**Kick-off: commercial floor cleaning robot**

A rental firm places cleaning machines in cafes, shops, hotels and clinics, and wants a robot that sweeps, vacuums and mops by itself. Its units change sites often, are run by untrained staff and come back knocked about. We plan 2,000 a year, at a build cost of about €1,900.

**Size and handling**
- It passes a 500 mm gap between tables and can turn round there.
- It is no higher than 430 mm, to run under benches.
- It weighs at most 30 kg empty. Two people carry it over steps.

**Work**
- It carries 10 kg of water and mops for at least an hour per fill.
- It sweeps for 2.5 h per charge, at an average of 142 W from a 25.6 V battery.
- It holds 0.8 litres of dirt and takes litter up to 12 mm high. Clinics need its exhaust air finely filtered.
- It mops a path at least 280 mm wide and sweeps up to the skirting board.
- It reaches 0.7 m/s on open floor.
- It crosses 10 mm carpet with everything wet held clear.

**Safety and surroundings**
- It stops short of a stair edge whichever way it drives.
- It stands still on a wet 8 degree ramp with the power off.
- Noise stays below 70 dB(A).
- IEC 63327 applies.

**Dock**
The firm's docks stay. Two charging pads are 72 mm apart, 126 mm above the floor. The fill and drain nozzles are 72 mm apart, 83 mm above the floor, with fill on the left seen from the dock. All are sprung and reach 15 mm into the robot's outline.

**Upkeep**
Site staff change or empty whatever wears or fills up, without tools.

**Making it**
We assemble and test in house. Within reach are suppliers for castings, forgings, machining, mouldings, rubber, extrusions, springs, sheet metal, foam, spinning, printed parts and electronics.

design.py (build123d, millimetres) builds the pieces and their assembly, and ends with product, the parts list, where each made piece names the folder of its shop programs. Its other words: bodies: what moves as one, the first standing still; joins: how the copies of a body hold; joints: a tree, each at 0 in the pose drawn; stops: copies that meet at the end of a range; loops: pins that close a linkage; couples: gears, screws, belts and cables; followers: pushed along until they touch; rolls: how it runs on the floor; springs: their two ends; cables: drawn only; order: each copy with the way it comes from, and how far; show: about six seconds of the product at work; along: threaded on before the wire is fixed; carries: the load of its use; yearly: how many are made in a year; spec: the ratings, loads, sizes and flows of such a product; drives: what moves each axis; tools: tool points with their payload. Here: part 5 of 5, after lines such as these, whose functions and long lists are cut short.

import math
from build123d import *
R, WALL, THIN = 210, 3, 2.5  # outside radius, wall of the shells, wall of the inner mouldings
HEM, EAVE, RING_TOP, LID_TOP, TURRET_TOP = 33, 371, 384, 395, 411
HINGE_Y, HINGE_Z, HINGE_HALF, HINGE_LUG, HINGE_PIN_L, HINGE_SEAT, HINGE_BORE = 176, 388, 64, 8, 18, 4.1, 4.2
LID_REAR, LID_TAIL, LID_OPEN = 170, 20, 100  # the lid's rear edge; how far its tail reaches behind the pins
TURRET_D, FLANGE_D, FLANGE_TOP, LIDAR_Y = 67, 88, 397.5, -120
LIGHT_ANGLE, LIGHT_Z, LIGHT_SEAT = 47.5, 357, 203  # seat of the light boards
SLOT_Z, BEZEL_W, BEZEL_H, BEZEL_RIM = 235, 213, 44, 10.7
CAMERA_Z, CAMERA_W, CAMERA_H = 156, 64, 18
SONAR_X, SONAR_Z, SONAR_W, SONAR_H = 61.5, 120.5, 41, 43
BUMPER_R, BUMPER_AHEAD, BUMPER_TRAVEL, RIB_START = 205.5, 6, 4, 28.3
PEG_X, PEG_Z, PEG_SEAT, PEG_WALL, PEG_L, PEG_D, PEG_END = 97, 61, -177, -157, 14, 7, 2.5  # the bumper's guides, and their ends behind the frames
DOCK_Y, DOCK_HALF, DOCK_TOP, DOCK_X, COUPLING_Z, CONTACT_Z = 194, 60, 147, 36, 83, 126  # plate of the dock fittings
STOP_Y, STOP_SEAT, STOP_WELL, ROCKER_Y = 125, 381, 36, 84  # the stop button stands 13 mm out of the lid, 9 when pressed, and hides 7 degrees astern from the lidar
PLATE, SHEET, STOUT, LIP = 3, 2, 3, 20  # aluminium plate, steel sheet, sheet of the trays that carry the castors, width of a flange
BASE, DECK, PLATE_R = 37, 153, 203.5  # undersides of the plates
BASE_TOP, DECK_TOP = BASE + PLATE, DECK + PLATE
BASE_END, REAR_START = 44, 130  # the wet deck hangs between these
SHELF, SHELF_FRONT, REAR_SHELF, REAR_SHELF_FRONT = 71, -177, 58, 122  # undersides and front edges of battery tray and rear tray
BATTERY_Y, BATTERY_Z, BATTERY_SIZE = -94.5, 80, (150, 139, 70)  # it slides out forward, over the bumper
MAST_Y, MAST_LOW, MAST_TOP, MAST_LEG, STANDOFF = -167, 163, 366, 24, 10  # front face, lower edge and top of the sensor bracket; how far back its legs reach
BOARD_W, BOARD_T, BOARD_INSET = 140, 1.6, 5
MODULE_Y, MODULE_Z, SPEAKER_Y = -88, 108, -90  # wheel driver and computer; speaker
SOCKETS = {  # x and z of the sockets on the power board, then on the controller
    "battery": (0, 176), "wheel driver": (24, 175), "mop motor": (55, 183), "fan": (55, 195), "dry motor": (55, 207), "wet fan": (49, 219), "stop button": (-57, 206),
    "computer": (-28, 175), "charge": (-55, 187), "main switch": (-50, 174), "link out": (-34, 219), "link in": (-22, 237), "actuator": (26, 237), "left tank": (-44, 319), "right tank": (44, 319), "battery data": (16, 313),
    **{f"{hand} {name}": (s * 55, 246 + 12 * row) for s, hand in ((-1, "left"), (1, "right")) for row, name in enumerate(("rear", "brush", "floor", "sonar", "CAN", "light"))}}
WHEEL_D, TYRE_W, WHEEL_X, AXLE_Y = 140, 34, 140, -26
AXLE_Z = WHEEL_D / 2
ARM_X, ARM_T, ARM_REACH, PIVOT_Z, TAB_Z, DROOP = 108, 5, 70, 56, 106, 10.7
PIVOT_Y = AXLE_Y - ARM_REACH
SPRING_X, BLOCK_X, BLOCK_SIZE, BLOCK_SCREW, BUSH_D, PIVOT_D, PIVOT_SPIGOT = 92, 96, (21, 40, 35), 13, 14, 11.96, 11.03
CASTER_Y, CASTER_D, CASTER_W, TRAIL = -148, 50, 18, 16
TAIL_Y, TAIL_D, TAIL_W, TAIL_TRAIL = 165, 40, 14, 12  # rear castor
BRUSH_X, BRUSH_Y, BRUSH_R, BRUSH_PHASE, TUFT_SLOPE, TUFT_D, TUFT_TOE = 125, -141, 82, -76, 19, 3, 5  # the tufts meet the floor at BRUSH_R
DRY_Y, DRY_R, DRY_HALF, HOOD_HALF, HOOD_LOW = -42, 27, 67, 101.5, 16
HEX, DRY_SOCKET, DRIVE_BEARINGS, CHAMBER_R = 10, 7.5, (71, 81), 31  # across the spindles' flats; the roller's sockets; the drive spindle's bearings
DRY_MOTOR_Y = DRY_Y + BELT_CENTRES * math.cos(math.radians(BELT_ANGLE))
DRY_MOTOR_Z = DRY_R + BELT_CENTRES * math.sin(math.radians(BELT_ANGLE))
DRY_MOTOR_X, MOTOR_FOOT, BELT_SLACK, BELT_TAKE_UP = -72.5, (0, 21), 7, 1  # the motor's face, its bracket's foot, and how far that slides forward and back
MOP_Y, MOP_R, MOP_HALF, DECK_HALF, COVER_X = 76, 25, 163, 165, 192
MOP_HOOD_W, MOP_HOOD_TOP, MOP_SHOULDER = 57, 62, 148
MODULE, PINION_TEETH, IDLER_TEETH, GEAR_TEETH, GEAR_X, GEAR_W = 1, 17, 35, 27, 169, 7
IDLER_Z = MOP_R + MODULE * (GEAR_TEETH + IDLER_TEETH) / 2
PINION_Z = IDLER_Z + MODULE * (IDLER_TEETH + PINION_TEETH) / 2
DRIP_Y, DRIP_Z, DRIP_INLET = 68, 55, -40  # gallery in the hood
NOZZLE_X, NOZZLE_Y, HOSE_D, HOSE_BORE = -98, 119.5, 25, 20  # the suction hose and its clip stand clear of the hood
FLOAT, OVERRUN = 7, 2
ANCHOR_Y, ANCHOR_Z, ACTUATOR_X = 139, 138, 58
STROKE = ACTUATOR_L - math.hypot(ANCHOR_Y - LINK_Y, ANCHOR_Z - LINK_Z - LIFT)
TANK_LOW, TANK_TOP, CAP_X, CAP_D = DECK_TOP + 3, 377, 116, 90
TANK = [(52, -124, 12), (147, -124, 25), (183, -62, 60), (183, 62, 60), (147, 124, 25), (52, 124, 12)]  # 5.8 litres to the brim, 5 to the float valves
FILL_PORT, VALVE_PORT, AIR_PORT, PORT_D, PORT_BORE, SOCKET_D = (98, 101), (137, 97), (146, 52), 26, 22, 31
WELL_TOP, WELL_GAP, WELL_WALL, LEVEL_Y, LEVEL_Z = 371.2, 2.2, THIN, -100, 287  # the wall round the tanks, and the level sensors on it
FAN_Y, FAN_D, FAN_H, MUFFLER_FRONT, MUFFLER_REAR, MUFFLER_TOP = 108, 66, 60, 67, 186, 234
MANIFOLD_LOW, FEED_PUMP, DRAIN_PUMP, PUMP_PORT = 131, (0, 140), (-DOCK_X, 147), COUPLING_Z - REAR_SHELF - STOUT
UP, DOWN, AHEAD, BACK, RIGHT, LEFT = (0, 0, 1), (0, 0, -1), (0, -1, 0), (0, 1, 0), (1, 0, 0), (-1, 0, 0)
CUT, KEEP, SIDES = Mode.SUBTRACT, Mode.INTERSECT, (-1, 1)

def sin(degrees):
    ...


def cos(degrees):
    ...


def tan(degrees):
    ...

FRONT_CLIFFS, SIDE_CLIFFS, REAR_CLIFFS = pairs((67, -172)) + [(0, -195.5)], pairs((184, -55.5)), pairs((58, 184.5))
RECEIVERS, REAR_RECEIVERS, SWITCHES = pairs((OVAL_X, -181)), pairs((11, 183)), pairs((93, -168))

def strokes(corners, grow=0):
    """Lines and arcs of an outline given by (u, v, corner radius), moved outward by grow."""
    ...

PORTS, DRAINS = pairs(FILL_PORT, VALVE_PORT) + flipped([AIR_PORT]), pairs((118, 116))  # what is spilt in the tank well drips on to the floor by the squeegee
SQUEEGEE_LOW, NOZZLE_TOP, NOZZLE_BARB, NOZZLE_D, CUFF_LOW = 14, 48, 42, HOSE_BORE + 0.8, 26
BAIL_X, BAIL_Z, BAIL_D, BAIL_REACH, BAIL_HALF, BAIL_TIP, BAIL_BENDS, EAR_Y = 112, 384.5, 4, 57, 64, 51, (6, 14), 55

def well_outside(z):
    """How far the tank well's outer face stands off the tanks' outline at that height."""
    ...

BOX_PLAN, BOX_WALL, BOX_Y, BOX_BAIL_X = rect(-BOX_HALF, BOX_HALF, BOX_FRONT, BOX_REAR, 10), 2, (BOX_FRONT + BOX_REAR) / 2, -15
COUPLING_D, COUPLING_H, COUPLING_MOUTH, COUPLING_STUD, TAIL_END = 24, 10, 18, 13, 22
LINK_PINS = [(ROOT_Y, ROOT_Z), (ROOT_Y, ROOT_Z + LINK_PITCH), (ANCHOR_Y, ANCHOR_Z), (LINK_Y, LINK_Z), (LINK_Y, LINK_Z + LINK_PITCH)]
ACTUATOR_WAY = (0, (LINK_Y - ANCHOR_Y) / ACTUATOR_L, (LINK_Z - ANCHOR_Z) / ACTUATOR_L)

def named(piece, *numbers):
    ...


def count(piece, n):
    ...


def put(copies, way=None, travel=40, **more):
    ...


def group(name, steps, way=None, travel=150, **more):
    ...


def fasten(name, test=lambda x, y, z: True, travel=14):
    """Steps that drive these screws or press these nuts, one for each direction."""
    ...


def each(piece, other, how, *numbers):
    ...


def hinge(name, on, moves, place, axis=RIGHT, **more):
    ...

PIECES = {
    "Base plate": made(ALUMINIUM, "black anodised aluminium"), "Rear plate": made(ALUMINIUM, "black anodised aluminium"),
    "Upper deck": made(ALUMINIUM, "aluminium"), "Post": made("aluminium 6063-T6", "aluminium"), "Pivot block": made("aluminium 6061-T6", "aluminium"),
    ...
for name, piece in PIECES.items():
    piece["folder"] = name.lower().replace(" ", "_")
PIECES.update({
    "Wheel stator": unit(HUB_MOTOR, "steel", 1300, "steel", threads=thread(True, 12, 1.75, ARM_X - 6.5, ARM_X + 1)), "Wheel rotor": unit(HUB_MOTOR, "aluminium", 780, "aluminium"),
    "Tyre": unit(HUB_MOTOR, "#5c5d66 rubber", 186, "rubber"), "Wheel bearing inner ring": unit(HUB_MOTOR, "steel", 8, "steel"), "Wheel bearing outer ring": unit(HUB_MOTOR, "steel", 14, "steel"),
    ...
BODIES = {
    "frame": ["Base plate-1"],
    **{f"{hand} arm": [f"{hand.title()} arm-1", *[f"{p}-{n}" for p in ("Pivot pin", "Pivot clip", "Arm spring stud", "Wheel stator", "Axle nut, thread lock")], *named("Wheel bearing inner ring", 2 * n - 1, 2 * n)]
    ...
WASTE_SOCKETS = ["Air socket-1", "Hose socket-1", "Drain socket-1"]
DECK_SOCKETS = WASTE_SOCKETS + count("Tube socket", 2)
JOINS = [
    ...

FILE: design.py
    *each("Guard magnet", "Brush hood-1", "glue", 1, 2, 3, 4), *each("Guard magnet", "Brush guard-1", "magnet", 1, 2, 3, 4), ["Brush lip-1", "Brush guard-1", "glue"],
    *each("Drip plug", "Mop hood-1", "press", 1, 2), *each("Cable clip", "Tank well-1", "glue", *range(1, 7)), *each("Level sensor", "Tank well-1", "glue", 1, 2),
    ["Tank well-1", "Upper deck-1", "glue"],  # on a bead of adhesive sealant
    ["Air manifold-1", "Upper deck-1", "glue"], ["Wet fan-1", "Upper deck-1", "glue"], ["Gear cover-1", "Gear case-1", "glue"],  # a bead of sealant round each rim; the screws hold them, and the gears run in grease
    *each("Bearing inner ring", "Wet roller shaft-1", "press", 3, 4), *each("Bearing outer ring", "Gear case-1", "press", 3, 4), ["Bearing inner ring-2", "Idle spindle-2", "press"], ["Bearing outer ring-2", "End plate-1", "press"],
    ["Cross pin-1", "Wet roller shaft-1", "press"], ["Cross pin-1", "Roller gear-1", "press"], ["Idler bush-1", "Idler gear-1", "press"], *each("Roller plug", "Roller core-1", "glue", 1, 2),
    ["Mop sleeve-1", "Roller core-1", "press"],  # wrapped tight and closed by its seam
    *[[c, "Gear case-1", "press"] for c in ("Lip seal-1", "Idler pin-1")], ["Squeegee blade-1", "Squeegee carrier-1", "snap"], ["Dust gasket-1", "Upper deck-1", "glue"], ["Fan foam-1", "Fan housing-1", "glue"],
    *[[pad, f"{wall}-1", "glue"] for pad, wall in zip(count("Battery pad", 5), ["Upper deck"] * 2 + ["Left frame", "Right frame", "Battery door"])], *each("Battery cushion", "Battery tray-1", "glue", 1, 2),
    # Grommets are squeezed into their holes and hold by their lips
    *[[f"{p} grommet-{n}", f"{hand} frame-1", "press"] for p in ("Frame", "Tube") for n, hand in ((1, "Left"), (2, "Right"))], *each("Deck grommet", "Upper deck-1", "press", 1, 2, 3, 4),
    *[[c, "Upper deck-1", "press"] for c in DECK_SOCKETS],  # a bead under the deck keeps each in when its tank is pulled out
    ["Fan sleeve-1", "Upper deck-1", "press"], ["Suction fan-1", "Fan sleeve-1", "press"], *[["Hose sleeve-1", c, "press"] for c in ("Drain pump-1", "Drain coupling-1")],
    ["Exhaust hose-1", "Wet fan-1", "press"], ["Demister-1", "Float valve-1", "press"], ["Hose cuff-1", "Squeegee carrier-1", "press"], ["Hose clip-1", "Hose cuff-1", "clamp"],
    ["Tank top-1", "Waste tank-1", "weld"], ["Tank top-2", "Clean tank-1", "weld"],  # on a hot plate
    ["Standpipe-1", "Waste tank-1", "weld"], ["Inlet pipe-1", "Waste tank-1", "weld"], ["Standpipe-2", "Clean tank-1", "weld"],  # spun in
    ["Drain valve-1", "Waste tank-1", "press"], ["Tank valve-1", "Clean tank-1", "press"], ["Float valve-1", "Standpipe-1", "press"], ["Fill valve-1", "Standpipe-2", "press"],
    # Caps, tanks and dust box hold by soft lips, and pull off by hand
    ["Waste tank cap-1", "Tank top-1", "press"], ["Clean tank cap-1", "Tank top-2", "press"], *[[c, "Waste tank-1", "press"] for c in WASTE_SOCKETS], *each("Tube socket", "Clean tank-1", "press", 1, 2),
    ["Dust box-1", "Dust gasket-1", "press"], ["Dust box lid-1", "Dust box-1", "snap"], ["Clean air pipe-1", "Dust box-1", "glue"], *[[c, "Filter tray-1", "glue"] for c in ("Dust mesh-1", "Filter seal-1")],
]

ACTUATOR_IN = [-v for v in ACTUATOR_WAY]
JOINTS = [
    *[joint for s, hand in zip(SIDES, ("left", "right")) for joint in (
        hinge(f"{hand} suspension", "frame", f"{hand} arm", (s * BLOCK_X, PIVOT_Y, PIVOT_Z), range=[-DROOP, 0]),
        hinge(f"{hand} wheel", f"{hand} arm", f"{hand} wheel", (s * WHEEL_X, AXLE_Y, AXLE_Z)),
        hinge(f"{hand} brush", "frame", f"{hand} brush", (s * BRUSH_X, BRUSH_Y, BASE_TOP), UP),
        hinge(f"{hand} bail", "frame", f"{hand} bail", (s * BAIL_X, 0, BAIL_Z), (0, -s, 0), slack=True, after={"lid": LID_OPEN}))],
    hinge("dust bail", "frame", "dust bail", (BOX_BAIL_X, BOX_Y, BAIL_Z), AHEAD, slack=True, after={"lid": LID_OPEN}),
    hinge("caster swivel", "frame", "caster fork", (0, CASTER_Y, SHELF - 13), UP), hinge("caster wheel", "caster fork", "caster wheel", (0, CASTER_Y + TRAIL, CASTER_D / 2)),
    hinge("rear swivel", "frame", "rear fork", (0, TAIL_Y, REAR_SHELF - 6), UP), hinge("rear wheel", "rear fork", "rear wheel", (0, TAIL_Y + TAIL_TRAIL, TAIL_D / 2)),
    hinge("dry roller", "frame", "dry roller", (0, DRY_Y, DRY_R)), hinge("dry motor", "frame", "dry motor", (DRY_MOTOR_X, DRY_MOTOR_Y, DRY_MOTOR_Z)),
    hinge("lower link", "frame", "lower yoke", (0, *LINK_PINS[0])), hinge("upper link", "frame", "upper yoke", (0, *LINK_PINS[1])), hinge("deck pivot", "upper yoke", "wet deck", (0, *LINK_PINS[4])),
    hinge("actuator pivot", "frame", "actuator", (ACTUATOR_X, *LINK_PINS[2])),
    {"name": "deck lift", "type": "slide", "on": "actuator", "moves": "actuator rod", "at": (ACTUATOR_X, *LINK_PINS[3]), "axis": ACTUATOR_IN, "range": [-OVERRUN, round(STROKE, 1)]},
    # The actuator only lifts the deck. Below 0 of the deck lift the pin rises in the slotted eye, and the deck rides the floor on its links, under its own 20 N.
    {"name": "deck float", "type": "turn-slide", "on": "actuator rod", "moves": "lift pin", "at": (ACTUATOR_X, *LINK_PINS[3]), "axis": ACTUATOR_IN, "about": RIGHT, "range": {"slide": [0, FLOAT], "turn": [0, 360]}},
    hinge("wet roller", "wet deck", "wet roller", (0, MOP_Y, MOP_R)), hinge("idler", "wet deck", "idler", (GEAR_X + GEAR_W / 2, MOP_Y, IDLER_Z)), hinge("mop motor", "wet deck", "mop motor", (DECK_HALF, MOP_Y, PINION_Z)),
    hinge("lidar", "frame", "lidar head", (0, LIDAR_Y, MAST_TOP + 22), UP),
    {"name": "bumper", "type": "slide", "on": "frame", "moves": "bumper", "at": (0, PEG_WALL, PEG_Z), "axis": BACK, "range": [0, BUMPER_TRAVEL]},
    {"name": "stop button", "type": "slide", "on": "frame", "moves": "stop button", "at": (0, STOP_Y, STOP_SEAT), "axis": DOWN, "range": [0, 4]},
    hinge("lid", "frame", "lid", (0, HINGE_Y, HINGE_Z), LEFT, range=[0, LID_OPEN], holds_by="hand"),  # magnets keep it shut; open, it leans past the upright on its stop
]


def bearing(n, kind="Bearing"):
    return [f"{kind} inner ring-{n}", f"{kind} outer ring-{n}"]

def side_steps(n, hand, s):
    """Frame, suspension and wheel of one side."""
    out, inward, mine = (s, 0, 0), (-s, 0, 0), lambda x, y, z: x * s > 0
    frame = [put(f"{hand} frame-1"), *fasten(f"{hand} frame nut"), put("Navigation computer-1" if s < 0 else "Wheel driver-1", out), *fasten("Module screw", mine),
             put([f"Frame grommet-{n}", f"Tube grommet-{n}", f"Battery pad-{n + 2}"], inward, 10), put(f"Arm buffer-{n}", path=[(0, 0, -6), (-s * 20, 0, 0)])]
    wheel = [f"Wheel stator-{n}", f"Wheel rotor-{n}", f"Tyre-{n}", *bearing(2 * n - 1, "Wheel bearing"), *bearing(2 * n, "Wheel bearing")]
    return group(f"{hand} frame", frame, out, 60), [
        put(named("Tie spacer", n, n + 2), out, 40), *group(f"{hand} block", [put(f"Pivot block-{n}"), put(f"Pivot bush-{2 * n - 1}", LEFT, 10), put(f"Pivot bush-{2 * n}", RIGHT, 10)], out, 40),
        *fasten("Tie screw", mine, 40),
        *group(f"{hand} arm", [put(f"{hand} arm-1"), put(f"Pivot pin-{n}", inward), *fasten("Arm spring stud", mine), put(wheel, out, 30), put(f"Axle nut, thread lock-{n}", inward, 20)], out, 60),
        put(f"Pivot clip-{n}", AHEAD, 14)]


(left_frame, left_wheel), (right_frame, right_wheel) = side_steps(1, "Left", -1), side_steps(2, "Right", 1)
fore, aft = (lambda x, y, z: y < BASE_END), (lambda x, y, z: y > BASE_END)
ORDER = [
    put("Base plate-1"), *fasten("Base plate nut"),
    *[put([f"Brush motor-{n}", f"Brush motor shaft-{n}"], UP) for n in (1, 2)], *fasten("Brush motor screw"), put(count("Cliff sensor", 5), DOWN), *fasten("Cliff sensor screw", fore),
    put(count("Dock receiver", 2) + count("Bumper switch", 2) + ["Speaker-1"], UP), *fasten("Floor sensor screw", fore), *fasten("Speaker screw"),
    *group("brush hood", [
        put("Brush hood-1"), put(count("Guard magnet", 4), DOWN, 10), put(bearing(1, "Drive bearing"), LEFT), put("Bearing spacer-1", LEFT), put(bearing(2, "Drive bearing"), LEFT),
        put("Roller pulley-1", DOWN), put("Dry roller shaft-1", path=[(32, 0, 0), (0, 0, -30)]), put("Set screw, thread lock-1", DOWN, 12)], DOWN, 60), *fasten("Hood screw"),
    *group("dry motor", [put("Motor bracket-1"), put(["Dry motor-1", "Dry motor shaft-1"], RIGHT), *fasten("Dry motor screw, thread lock"), put("Motor pulley-1", LEFT), put("Set screw, thread lock-2", UP, 12)], UP, 60),
    *fasten("Motor bracket screw, thread lock"),
    put("Belt-1", in_place="wound"),  # endless: with the motor drawn in it has 10 mm of slack, and slips over the free ends of both pulleys
    *group("frames", [
        put("Battery tray-1"), put(["Caster plate-1", "Caster fork-1", "Caster wheel-1"], DOWN), *fasten("Caster screw"), put(count("Battery cushion", 2), UP), put("Bumper buffer-1", AHEAD),
        *left_frame, *right_frame, *fasten("Battery tray screw"),
        *group("rear tray", [
            put("Rear tray-1"), put(["Water coupling-1", "Drain coupling-1", *count("Contact bush", 2)], BACK), put(count("Charging contact", 2), BACK),
            put(["Coupling nut-1", "Drain nut-1", *count("Contact washer", 2)], AHEAD), put(count("Contact nut", 2), AHEAD), put(count("Ring terminal", 2), AHEAD), put(named("Contact nut", 3, 4), AHEAD),
            put("Hose sleeve-1", AHEAD), put("Drain pump-1", AHEAD, 60), put(["Water pump-1", *named("Dock receiver", 3, 4)], UP, 100), *fasten("Pump screw"), *fasten("Floor sensor screw", aft)], BACK, 100),
        *fasten("Rear tray screw"), put("Lift yoke-1", UP, 100), put("Lift yoke-2", UP, 100), put(count("Link pin", 2), LEFT, 190), put(count("Link clip", 4), AHEAD, 10), *left_wheel, *right_wheel], UP),
    *fasten("Frame screw", fore), *fasten("Pivot block screw"), put(count("Wheel spring", 2), UP, 60),
    *group("rear plate", [put("Rear plate-1"), *fasten("Rear plate nut"), put(named("Cliff sensor", 6, 7), DOWN), *fasten("Cliff sensor screw", aft)], DOWN, 90), *fasten("Frame screw", aft),
    put([f"Rear caster {part}-1" for part in ("stem", "fork", "wheel")], DOWN, 60), put("Rear caster nut, thread lock-1", UP, 100),
    *group("bumper", [put("Bumper-1"), put(count("Oval window", 2), BACK), put(count("Bumper guide", 2), BACK), *fasten("Bumper screw", travel=30), put(count("Bumper spring", 2), BACK)], AHEAD, 60),
    put(count("Bumper clip", 2), UP, 20),
    *group("dry roller", [put("Idle spindle-1"), put(bearing(1), RIGHT), put("Brush sleeve-1", LEFT)], path=[(DRY_SOCKET, 0, 0), (0, 0, -60)]),
    *group("brush guard", [put("Brush guard-1"), put("Guard stop-1", DOWN, 10), put("Brush lip-1", DOWN, 20)], DOWN, 40),
    *group("wet deck", [
        put("Gear case-1"), put(bearing(4), LEFT), put(bearing(3), LEFT), put("Wet roller shaft-1", LEFT, 60), put("Lip seal-1", RIGHT), put("Idler pin-1", RIGHT),
        put(["Mop motor-1", "Mop motor shaft-1"], LEFT), *fasten("Mop motor screw"), put("Pinion-1", RIGHT), put("Set screw, thread lock-3", UP, 12), put("Roller gear-1", RIGHT), put("Cross pin-1", DOWN, 20),
        *group("mop hood", [put("Mop hood-1"), put("Drip plug-1", LEFT, 10), put("Drip plug-2", RIGHT, 10), put("Drip elbow-1", UP)], LEFT, 100), *fasten("End plate screw"),
        *group("idler", [put("Idler gear-1"), put("Idler bush-1", RIGHT, 10)], RIGHT, 40), put("Gear cover-1", RIGHT), *fasten("Gear cover screw"),
        *group("wet roller", [put("Roller core-1"), put("Roller plug-1", LEFT), put("Roller plug-2", RIGHT), put("Mop sleeve-1", LEFT, 340)], LEFT, 360),
        # The idle spindle gets its bearing on the bench; a sleeve over its nose then presses the outer ring into the end plate.
        *group("end plate", [put("End plate-1"), *group("idle spindle", [put("Idle spindle-2"), put(bearing(2), LEFT)], RIGHT, 40)], LEFT, 50), put(count("Thumb screw", 2), LEFT, 14),
        put("Deck bracket-1", UP), *fasten("Deck bracket screw"),
        *group("squeegee", [put("Squeegee carrier-1"), put("Squeegee blade-1", DOWN), put("Hose cuff-1", UP), put("Hose clip-1", UP)], BACK, 30), *fasten("Squeegee screw")], DOWN, 130),
    put(["Lift actuator-1", "Lift actuator rod-1"], path=[(0, 12, 0), (0, 0, 100)]),
    put(named("Link pin", 3, 4, 5), LEFT, 190), put(named("Link clip", *range(5, 11)), AHEAD, 10), put(named("Link clip", *range(11, 15)), BACK, 10), put("Duct-1", UP),
    *group("upper deck", [
        put("Upper deck-1"), *fasten("Upper deck nut"), put(count("Spring spigot", 2), UP, 16), put(DECK_SOCKETS, UP), put(count("Deck grommet", 4), UP, 10),
        put([*count("Battery pad", 2), "Air manifold-1", "Wet fan-1"], DOWN), *fasten("Manifold screw"), *fasten("Wet fan screw"), put("Exhaust hose-1", BACK, 20),
        put("Dust gasket-1", UP), put("Fan sleeve-1", UP), put("Suction fan-1", UP),
        *group("fan housing", [put("Fan housing-1"), put("Fan foam-1", DOWN, 90)], UP, 90), *fasten("Fan housing screw"),
        put(count("Line laser", 2), DOWN), *fasten("Line laser screw"), put(count("Post", 4), UP), *fasten("Post screw")], UP, 80), *fasten("Deck screw"),
    *group("tank well", [put("Tank well-1"), put("Level sensor-1", RIGHT, 10), put("Level sensor-2", LEFT, 10), put(count("Cable clip", 3), LEFT, 20), put(named("Cable clip", 4, 5, 6), RIGHT, 20)], UP, 200),
    *group("sensor bracket", [
        put("Sensor bracket-1"), *fasten("Sensor bracket nut"), put(count("Standoff", 8), AHEAD, 14), put("Range bar-1", AHEAD), *fasten("Range bar screw"),
        put(["Lidar base-1", "Lidar head-1"], UP), *fasten("Lidar screw"), put(["Power board-1", "Controller board-1"], BACK, 100), *fasten("Board screw")], AHEAD, 120), *fasten("Sensor bracket screw"),
    put("Battery-1", AHEAD, 200),
    *group("battery door", [put("Battery door-1"), put(["Depth camera-1", *count("Sonar", 2)], AHEAD), *fasten("Sensor screw"), put("Battery pad-5", BACK)], path=[(0, 0, STOUT + 0.5), (0, -10, 0), (0, 0, 8), (0, -80, 0)]), *fasten("Battery door screw"),
    put("Side panel-1", LEFT), put("Side panel-2", RIGHT),
    *group("front shell", [
        put("Front shell-1"), *group("bezel", [put("Bezel-1"), put("Slot window-1", BACK)], BACK, 40), put(["Left light guide-1", "Right light guide-1"], AHEAD), put(count("Light board", 2), BACK),
        *group("sensor panel", [put("Sensor panel-1"), put("Camera window-1", AHEAD), put(count("Edge window", 2) + count("Sonar cover", 2), BACK)], AHEAD, 60), *fasten("Panel screw")], AHEAD, 190),
    put("Rear shell-1", BACK, 190), *fasten("Low shell screw"), *fasten("High shell screw"), put([*count("Lower tray side", 2), "Lower tray rear-1"], DOWN), *fasten("Lower tray screw"),
    *group("top ring", [put("Top ring-1"), put(count("Magnet", 2), UP), put("Turret cover-1", UP), *fasten("Turret screw"),
                        put(["Stop button body-1", "Stop button head-1"], UP, 50), put("Stop button nut-1", DOWN), put("Main switch-1", UP)], UP, 80), *fasten("Ring screw"),
    *[step for n, name, inside, valve in ((1, "Waste", ["Inlet pipe-1", "Drain valve-1"], "Float"), (2, "Clean", ["Tank valve-1"], "Fill")) for step in group(f"{name} tank", [
        put(f"{name} tank-1"), put([f"Standpipe-{n}", *inside], UP, 240), put(f"{valve} valve-1", UP), *[put("Demister-1", UP)] * (n == 1), put(f"Tank top-{n}", UP),
        put([f"{name} tank cap-1", f"Tank magnet-{n}"], UP), put(f"Tank bail-{n}", UP, 20)], UP, 260)],
    *group("dust box", [put("Dust box-1"), put("Clean air pipe-1", UP, 200), *group("filter tray", [put("Filter tray-1"), put("Dust mesh-1", DOWN), put("Filter seal-1", UP)], UP, 30),
                        put("HEPA filter-1", UP), put("Dust box lid-1", UP, 70), put("Tank bail-3", UP, 20)], UP, 260),
    *group("lid", [put("Lid-1"), put(named("Magnet", 3, 4), DOWN)], UP, 40), put("Hinge pin-1", LEFT, 22), put("Hinge pin-2", RIGHT, 22),
    *[step for n, phase in ((1, BRUSH_PHASE), (2, 180 - BRUSH_PHASE)) for step in group(f"brush {n}", [put(f"Brush hub-{n}"), *[
        put(f"Bristle tuft-{3 * n - 2 + k}", (cos(phase + 120 * k) * cos(TUFT_SLOPE), sin(phase + 120 * k) * cos(TUFT_SLOPE), -sin(TUFT_SLOPE)), 14) for k in range(3)]], DOWN, 30)],
    put(count("Brush thumb screw", 2), DOWN, 14),
]


def cable(d, finish, *corners, start="frame", held=1):
    """A lead along these corners, each rounded to a little over three diameters; its first points, so many as held, lie on the body start."""
    points = [Vector(c) for c in corners]
    ways = [(b - a).normalized() for a, b in zip(points, points[1:])]
    through = [(points[0], ways[0])]
    for p, a, b in zip(points[1:], ways, ways[1:]):
        half, r = a.get_angle(b) / 2, 3.3 * d
        through += [(p - a * r * tan(half), a), *[(p + (b - a).normalized() * r * (1 / cos(half) - 1), (a + b).normalized())] * (half > 15), (p + b * r * tan(half), b)]
    through.append((points[-1], ways[-1]))
    kept = [through[0]] + [now for before, now in zip(through, through[1:]) if (now[0] - before[0]).dot(now[1]) > 0.5]
    kept[-1] = through[-1]
    return {"d": d, "finish": finish, "through": [[start if k < held else "frame", tuple(p), tuple(way)] for k, (p, way) in enumerate(kept)]}


def plug(socket, y=-136, shift=0):
    """The last corner, and the way into a socket of the boards."""
    x, z = SOCKETS[socket]
    return (x + shift, y, z), (x + shift, MAST_Y + STANDOFF + BOARD_T, z)


def riser(x, y, low, socket, shift=0, rise=0):
    """Up through a front grommet, and across to a socket."""
    return (x, y, low), (x, y, SOCKETS[socket][1] + rise), *plug(socket, shift=shift)


def channel(s, z):
    """Forward round the outside of the tank well, through its clips."""
    stand = well_outside(z) + 3.3
    corners = [run[0] for run in strokes([c[:2] for c in TANK], stand)][4:0:-1]
    return (s * 84, TANK[4][1] + stand + 1, z), *[(s * p.X, p.Y, z) for p in corners], (s * 112, TANK[1][1] - stand, z)


def from_rear(x, y, low, z, socket, shift=0):
    """Up through a rear grommet, round the tank well, and into a socket."""
    return (x, y, low), (x, y, z), *channel(math.copysign(1, x), z), *plug(socket, -134, shift)


def from_top(s, x, y, top, low, z):
    """From a unit behind the tank well, down to the clips."""
    return (x, y, top), (x, y, low), (s * 60 + x, 150, low), (s * 60 + x, 150, z), *channel(s, z)


def side_cables(s, hand):
    def mirrored(*points):
        return [(s * x, y, z) for x, y, z in points]
    (x, y), floor, rear = FEED_PUMP if s > 0 else DRAIN_PUMP, f"{hand} floor", f"{hand} rear"
    return [
        cable(3.5, LEAD, *mirrored((119, -147, BASE_TOP + 58), (119, -147, 110)), *riser(s * 106, -141, 134, f"{hand} brush")),
        cable(2.5, LEAD, *mirrored((126, -126, 124), (116, -116, 124), (108, -127, 132)), *riser(s * 107.5, -136.5, 141, floor, s * 4, 3)),
        cable(2, LEAD, *mirrored((*FRONT_CLIFFS[1], CLIFF_PLUG), (*FRONT_CLIFFS[1], 60), (81, -162, 60), (81, -162, 84)), *riser(s * 98.5, -145.8, 98, floor, s * -4, -3)),
        cable(2, LEAD, *mirrored((*SIDE_CLIFFS[1], CLIFF_PLUG), (*SIDE_CLIFFS[1], 92), (160, -105, 100), (112, -112, 140)), *riser(s * 106, -134, 142, floor, s * 6.5, 5)),
        cable(2, LEAD, *mirrored((*RECEIVERS[1], 60), (*RECEIVERS[1], 67), (82.5, -166, 67), (82.5, -166, 87)), *riser(s * 101, -146.2, 102, floor, s * -1.4, -0.5)),
        cable(2, LEAD, *mirrored((85, -168, 49.5), (77, -168, 49.5), (79, -171, 80), (86, -170, 92)), *riser(s * 103.5, -145.6, 107, floor, s * 1.2, 1)),
        cable(3, LEAD, (s * 100, -132, MODULE_Z + 8), (s * 103, -132.6, 140), *riser(s * 103, -132.6, 150, f"{hand} CAN")[1:]),
        cable(2.5, LEAD, *mirrored((SONAR_X, -174, SONAR_Z + 12), (SONAR_X, -174, 170), (SONAR_X + 24.5, -174, 200), (86, -174, 282), (86, -139, 282)), *plug(f"{hand} sonar", -139)),
        cable(2, LEAD, *mirrored((148.9, -136.5, LIGHT_Z), (143, -131, LIGHT_Z), (110, -133, LIGHT_Z)), *plug(f"{hand} light")),
        cable(2.5, LEAD, *mirrored((44, LEVEL_Y - 8, 356), (44, -120, 356)), *plug(f"{hand} tank")),
        cable(2.5, LEAD, (x, y + 14, 106), (x, 170, 106), *from_rear(s * 69, 170, 110, 173, rear, -s * 3.7)),
        cable(2, LEAD, *mirrored((*REAR_CLIFFS[1], CLIFF_PLUG), (*REAR_CLIFFS[1], 50), (76, 181, 52), (76, 181, 80)), *from_rear(s * 65, 173, 120, 176, rear)),
        cable(2, LEAD, *mirrored((*REAR_RECEIVERS[1], REAR_SHELF + STOUT + 20), (*REAR_RECEIVERS[1], 104)), *from_rear(s * 61.5, 172, 114, 179, rear, s * 3.5)),
    ]


# Rails, from the 25.6 V LFP battery through the 25 A fuse of the power board; the dock charges it at 4 A through a 7 A fuse and a diode, and the controller senses the contacts' voltage.
#   The battery's BMS counts the charge, and gives it with the cells' temperatures on CAN. The main switch's second pole works its on/off input: off, the pack's leads are dead.
#   Logic, 25.6 V 2 A, through a 3 A fuse and the main switch's first pole: navigation computer, relay coil, and the controller's 5 V 1 A and 3.3 V 0.5 A.
#   Drives, 25.6 V 21 A, through the relay, which closes 0.2 s after a resistor has begun to charge the drivers:
#     wheel driver (8.5 A; phases, Hall sensors, encoder and brake coil of each hub motor in one cable through its axle);
#     suction fan (5 A), wet fan (2.1 A), mop motor (2.1 A) and dry motor (1.7 A), each behind a fuse of its own, with its own driver, a PWM input and a speed output;
#     through a 3 A fuse to the controller, a DRV8871 bridge for each side brush and for the lift actuator, and a MOSFET for each pump. The actuator locks itself.
#   The stop button's first contact breaks the relay's coil and the resistor, its second the wheel driver's enable, which drops both brake outputs. The brakes
#     then lock the wheels. Each is sure of 93 N on the floor, so that they hold back 56 N on a wet one (friction 0.3): enough for a slope of 10 degrees with a tank full.
#   The controller allows 0.8 m/s only while the depth camera, which sees the floor from 0.31 m on, finds it unbroken for a metre ahead: wet, the robot then stops in 0.24 m.
#     In turns, beside mapped edges and without that sight it allows 0.3 m/s, and stops in 33 mm; the cliff sensors lead the front caster by 63 mm.
#     Backward it allows 0.1 m/s, and stops in 5 mm; the cliff sensors lead the rear caster by 7 mm at least.
#   3.3 V of the controller: cliff sensors, dock receivers, bumper switches, level sensors and brush encoders, each on its own input.
#   5 V of the controller: line lasers and sonars, on inputs that bear 5 V, and the light boards.
#   5 V of the computer: lidar, depth camera and range bar; it also drives the speaker. CAN links computer, controller, wheel driver and battery.
# The floor and rear looms are made and tested on the bench, with welded splices for the supplies and a small plug at each sensor and pump. They are laid from the
# controller outward, so that only those plugs pass the grommets, and each sensor unplugs by itself.
# Where leads share a socket or cross in a bundle they are drawn through each other
LEAD, HEAVY, TUBE = "black rubber", "#c0281e plastic", "clear hose"
TERMINAL_Y, DRIP_TUBE_Z, CLIFF_PLUG, BATTERY_FRONT, LEAD_Z = DOCK_Y - STOUT - 6.7, MOP_HOOD_TOP + 7.5, BASE + 6, BATTERY_Y - BATTERY_SIZE[1] / 2, 142
CABLES = [
    *side_cables(-1, "left"), *side_cables(1, "right"),
    cable(2, LEAD, (*FRONT_CLIFFS[2], CLIFF_PLUG), (*FRONT_CLIFFS[2], 50), (30, -188, 50), (48, -171, 48), (70, -163, 54), (79, -160, 62), (79, -160, 84), *riser(96, -144, 98, "right floor", -6.5, -5)),
    *[cable(4, finish, (x, BATTERY_FRONT, LEAD_Z), (x, y, LEAD_Z), (x, y, SOCKETS["battery"][1]), (pin, y, SOCKETS["battery"][1]), (pin, MAST_Y + STANDOFF, SOCKETS["battery"][1]))
      for finish, x, y, pin in ((LEAD, 43, -187, 3.6), (HEAVY, 48, -192, -3.6))],
    cable(3, LEAD, (53, BATTERY_FRONT, LEAD_Z), (53, -179, LEAD_Z), (53, -179, 172), (86.5, -179, 193), (86.5, -148, 193), (86.5, -148, 298), (86.5, -135, 313), *plug("battery data", -135)),
    cable(2.4, LEAD, (0, ROCKER_Y + 2, RING_TOP - 17), (0, ROCKER_Y + 2, 270), *from_top(1, 8, 140, 0, 270, 187.6)[1:], (86.5, -142, 187.6), (86.5, -183, 187.6), (56.5, -183, 165), (56.5, -183, LEAD_Z), (56.5, BATTERY_FRONT, LEAD_Z)),
    cable(6, HEAVY, (97, -135, MODULE_Z + 8), (97, -135, SOCKETS["wheel driver"][1] + 2), *plug("wheel driver", -133)),
    cable(4, HEAVY, (-95, -134, MODULE_Z + 8), (-96, -134.5, SOCKETS["computer"][1] + 4), *plug("computer", -133)),
    cable(4.5, LEAD, (ARM_X - 6.5, AXLE_Y, AXLE_Z), (84.5, AXLE_Y, AXLE_Z), (85, -60, 60), (85, -70, MODULE_Z - 31), start="right arm"),
    cable(4.5, LEAD, (6.5 - ARM_X, AXLE_Y, AXLE_Z), (-84.5, AXLE_Y, AXLE_Z), (-92, 7, 92), (-54, 7, 93), (-28, -22, 100), (28, -22, 100), (58, 7, 91), (96, 7, 90), (95, -14, 79), (95, MODULE_Y + 41, 80), start="left arm"),
    cable(4, LEAD, (-30, DRY_MOTOR_Y, DRY_MOTOR_Z + 17.5), (-38, DRY_MOTOR_Y + 2, 88), (-107, 11, 88), (-107, 0, 126), *riser(-104.5, -141.5, 126, "dry motor")),  # over the suspension arm
    cable(4, LEAD, (18 - AIR_PORT[0], AIR_PORT[1], DECK - 32), (-108, AIR_PORT[1], DECK - 32), (-108, 15, DECK - 32), (-108, -5, 141), *riser(-106, -136, 141, "wet fan")),
    cable(4.5, LEAD, (106, MOP_Y + 17.5, PINION_Z), (106, 120, PINION_Z - 8), (104, 144, 91), (66, 144, 91), *from_rear(65, 162, 125, 165.5, "mop motor"), start="wet deck"),
    cable(3, LEAD, (50, 131.8, 117.7), (50, 143, 108), *from_rear(60, 167, 125, 169.5, "actuator"), start="actuator"),
    cable(4.5, LEAD, *from_top(1, 0, FAN_Y, DECK_TOP + FAN_H + 7, 252, 184), *plug("fan", -134)),
    cable(3, LEAD, *from_top(-1, -3, STOP_Y, STOP_SEAT - 32, 290, 190.5), *plug("stop button", -134)),
    cable(3, LEAD, *from_top(1, 3, STOP_Y, STOP_SEAT - 32, 290, 190.5)[:-1], (100, -133, 190.5), (100, -138, 150), (92, -136, 128), (92, -136, MODULE_Z + 8)),
    *[cable(2.2, HEAVY, (2 * s, ROCKER_Y, RING_TOP - 17), (2 * s, ROCKER_Y, 280 + 2 * s), *from_top(-1, 2 * s + 4, 140, 0, 280 + 2 * s, 166 + 1.5 * s)[1:], *plug("main switch", -134, 1.25 * s)) for s in SIDES],
    cable(3, HEAVY, (-DOCK_X - 15, TERMINAL_Y, CONTACT_Z), (-65, TERMINAL_Y, CONTACT_Z), *from_rear(-65, 164, 138, 183, "charge", -2)),
    cable(3, LEAD, (DOCK_X - 15, TERMINAL_Y, CONTACT_Z), (0, TERMINAL_Y, CONTACT_Z), (-20, 170, 134), *from_rear(-60, 166, 136, 186.5, "charge", 2)),
    cable(3.5, LEAD, *plug("link out", -139, -4)[::-1], *plug("link in", -139, 4)),
    cable(3, LEAD, (0, LIDAR_Y, MAST_TOP), (0, LIDAR_Y, 318), (-40, -132, 312), (-101, -139, 312), (-101, -139, 140), (-98, -136, MODULE_Z + 8)),
    cable(2.5, LEAD, (-70, -174, SLOT_Z), (-89, -174, SLOT_Z), (-88, -146, SLOT_Z - 10), (-101, -142.3, 200), (-101, -142.3, 140), (-92, -136, 128), (-92, -136, MODULE_Z + 8)),
    *[cable(1.4, finish, (-12 - k, SPEAKER_Y + k, BASE_TOP + 12), (-12 - k, SPEAKER_Y + k, 64 + k), (-58, -112, 64 + k), (-71, -160, 64 + k), (-80 + k, -159.5, 66 + k), (-80 + k, -159.5, 82 + k),
            (-89 + k, -150, 88 + k), (-89 + k, -142, 99 + k), (-89 + k, -142, 127), (-91 + k, -131, 127), (-91 + k, -131, MODULE_Z + 8)) for k, finish in ((0, LEAD), (1.6, HEAVY))],
    cable(3.5, LEAD, (-34, -182, CAMERA_Z), (-52, -182, CAMERA_Z), (-88, -176, 144), (-88, -134, 144), (-88, -134, MODULE_Z + 8)),
    # Water: tank to pump, pump to the hood's gallery (pulsed, 50 ml/min), dock to tank (0.3 bar at most); squeegee to waste tank by a corrugated stretch hose, and waste tank to drain pump.
    # Each tube is stretched over a tail; it is drawn only up to the tail's tip
    cable(6, TUBE, (*VALVE_PORT, DECK_TOP - 27), (*VALVE_PORT, 108), (125, 143, 85), (FEED_PUMP[0] + 23, FEED_PUMP[1], COUPLING_Z)),
    cable(6, TUBE, (DRIP_INLET + 14, DRIP_Y, DRIP_TUBE_Z), (0, DRIP_Y, DRIP_TUBE_Z), (0, 96, DRIP_TUBE_Z), (0, 109, COUPLING_Z), (0, FEED_PUMP[1] - 23, COUPLING_Z), start="wet deck", held=4),
    cable(6, TUBE, (DOCK_X, DOCK_Y - TAIL_END, COUPLING_Z), (DOCK_X, 152, COUPLING_Z), (FILL_PORT[0] + 2, 152, COUPLING_Z), (*FILL_PORT, 112), (*FILL_PORT, DECK_TOP - 27)),
    cable(HOSE_D, "grey hose", (NOZZLE_X, NOZZLE_Y, NOZZLE_TOP + 2), (NOZZLE_X, NOZZLE_Y, 69), (-FILL_PORT[0], FILL_PORT[1], 110), (-FILL_PORT[0], FILL_PORT[1], DECK_TOP - 27), start="wet deck"),
    cable(14, "grey hose", (*PORTS[2], DECK_TOP - 27), (*PORTS[2], COUPLING_Z), (-92, DRAIN_PUMP[1], COUPLING_Z), (DRAIN_PUMP[0] - 23, DRAIN_PUMP[1], COUPLING_Z)),
]

product = {
    "name": "Commercial floor cleaning robot",
    "yearly": 2000,
    "pieces": PIECES,
    "bodies": BODIES,
    "joins": JOINS,
    "joints": JOINTS,
    "loops": [{"between": [body, "lift pin"], "at": (0, *LINK_PINS[3]), "axis": RIGHT} for body in ("lower yoke", "wet deck")],
    "followers": [{"joint": "deck float.slide", "between": ["Link pin-4", "Lift actuator rod-1"], "toward": -1}],
    "couples": [{"follows": "dry motor", "drive": "dry roller", "between": ["Motor pulley-1", "Roller pulley-1"], "belt": "Belt-1"},
                {"follows": "idler", "drive": "wet roller", "ratio": -GEAR_TEETH / IDLER_TEETH, "between": ["Idler gear-1", "Roller gear-1"]},
                {"follows": "mop motor", "drive": "idler", "ratio": -IDLER_TEETH / PINION_TEETH, "between": ["Pinion-1", "Idler gear-1"]}],
    "stops": [*[{"joint": f"{hand} suspension", "at": end, "between": [f"{hand.title()} arm-1", stop]}
                for n, hand in ((1, "left"), (2, "right")) for end, stop in ((-DROOP, f"{hand.title()} frame-1"), (0, f"Arm buffer-{n}"))],
              {"joint": "bumper", "at": 0, "between": ["Bumper clip-1", "Left frame-1"]}, {"joint": "bumper", "at": BUMPER_TRAVEL, "between": ["Bumper-1", "Bumper buffer-1"]},
              *[{"joint": "deck float.slide", "at": end, "between": ["Link pin-4", "Lift actuator rod-1"]} for end in (0, FLOAT)],
              {"joint": "lid", "at": 0, "between": ["Lid-1", "Top ring-1"]}, {"joint": "lid", "at": LID_OPEN, "between": ["Lid-1", "Top ring-1"]}],
    "springs": [spring for n, s, hand in ((1, -1, "left"), (2, 1, "right")) for spring in (
        {"copy": f"Wheel spring-{n}", "from": [f"{hand} arm", (s * SPRING_X, AXLE_Y, TAB_Z)], "to": ["frame", (s * SPRING_X, AXLE_Y, DECK)]},
        {"copy": f"Bumper spring-{n}", "from": ["bumper", (s * PEG_X, PEG_SEAT, PEG_Z)], "to": ["frame", (s * PEG_X, PEG_WALL, PEG_Z)]})],
    "drives": [*[{"joint": f"{hand} wheel", "by": [f"Wheel stator-{n}", f"Wheel rotor-{n}"], "rated": 3, "peak": 8, "speed": 660, "brake": True} for n, hand in ((1, "left"), (2, "right"))],
               *[{"joint": f"{hand} brush", "by": [f"Brush motor-{n}", f"Brush motor shaft-{n}"], "rated": 0.3, "peak": 0.6, "speed": 900} for n, hand in ((1, "left"), (2, "right"))],
               {"joint": "dry roller", "by": ["Dry motor-1", "Dry motor shaft-1"], "rated": 0.3, "peak": 0.45, "speed": 6600},
               {"joint": "wet roller", "by": ["Mop motor-1", "Mop motor shaft-1"], "rated": 1, "peak": 1.8, "speed": 1800},
               {"joint": "deck lift", "by": ["Lift actuator-1", "Lift actuator rod-1"], "rated": 100, "peak": 150, "speed": 10, "brake": True},
               {"joint": "lidar", "by": ["Lidar base-1", "Lidar head-1"], "rated": 0.003, "peak": 0.006, "speed": 3600}],
    "rolls": {"along": AHEAD, "wheels": [["left wheel", "Tyre-1"], ["right wheel", "Tyre-2"], ["caster wheel", "Caster wheel-1"], ["rear wheel", "Rear caster wheel-1"]]},
    "cables": CABLES,
    "order": ORDER,
    "carries": [{"on": ["Clean tank-1", "Waste tank-1"], "newtons": 100}],
    "tools": [{"on": "Upper deck-1", "at": (0, 0, (TANK_LOW + TANK_TOP) / 2), "payload_kg": 10}],  # the water
    "show": [{"move": {"deck lift": round(STROKE, 1), "lidar": 360}, "seconds": 0.8}, {"light": True, "seconds": 0.2}, {"move": {"deck lift": 0, "lidar": 720}, "seconds": 0.8},
             {"move": {"roll": 500, "left brush": 1440, "right brush": -1440, "dry roller": 2880, "wet roller": 1440, "lidar": 2880}, "seconds": 3, "steady": True},
             {"move": {"bumper": BUMPER_TRAVEL}, "seconds": 0.2}, {"move": {"bumper": 0, "roll": 440, "caster swivel": 180, "rear swivel": 180}, "seconds": 0.6}, {"move": {"lid": LID_OPEN}, "seconds": 1.2}],
    "spec": {"grams": 24000, "size": [2 * R, None, TURRET_TOP], "volts": 25.6, "watts": 142, "run_hours": 2.5},
}
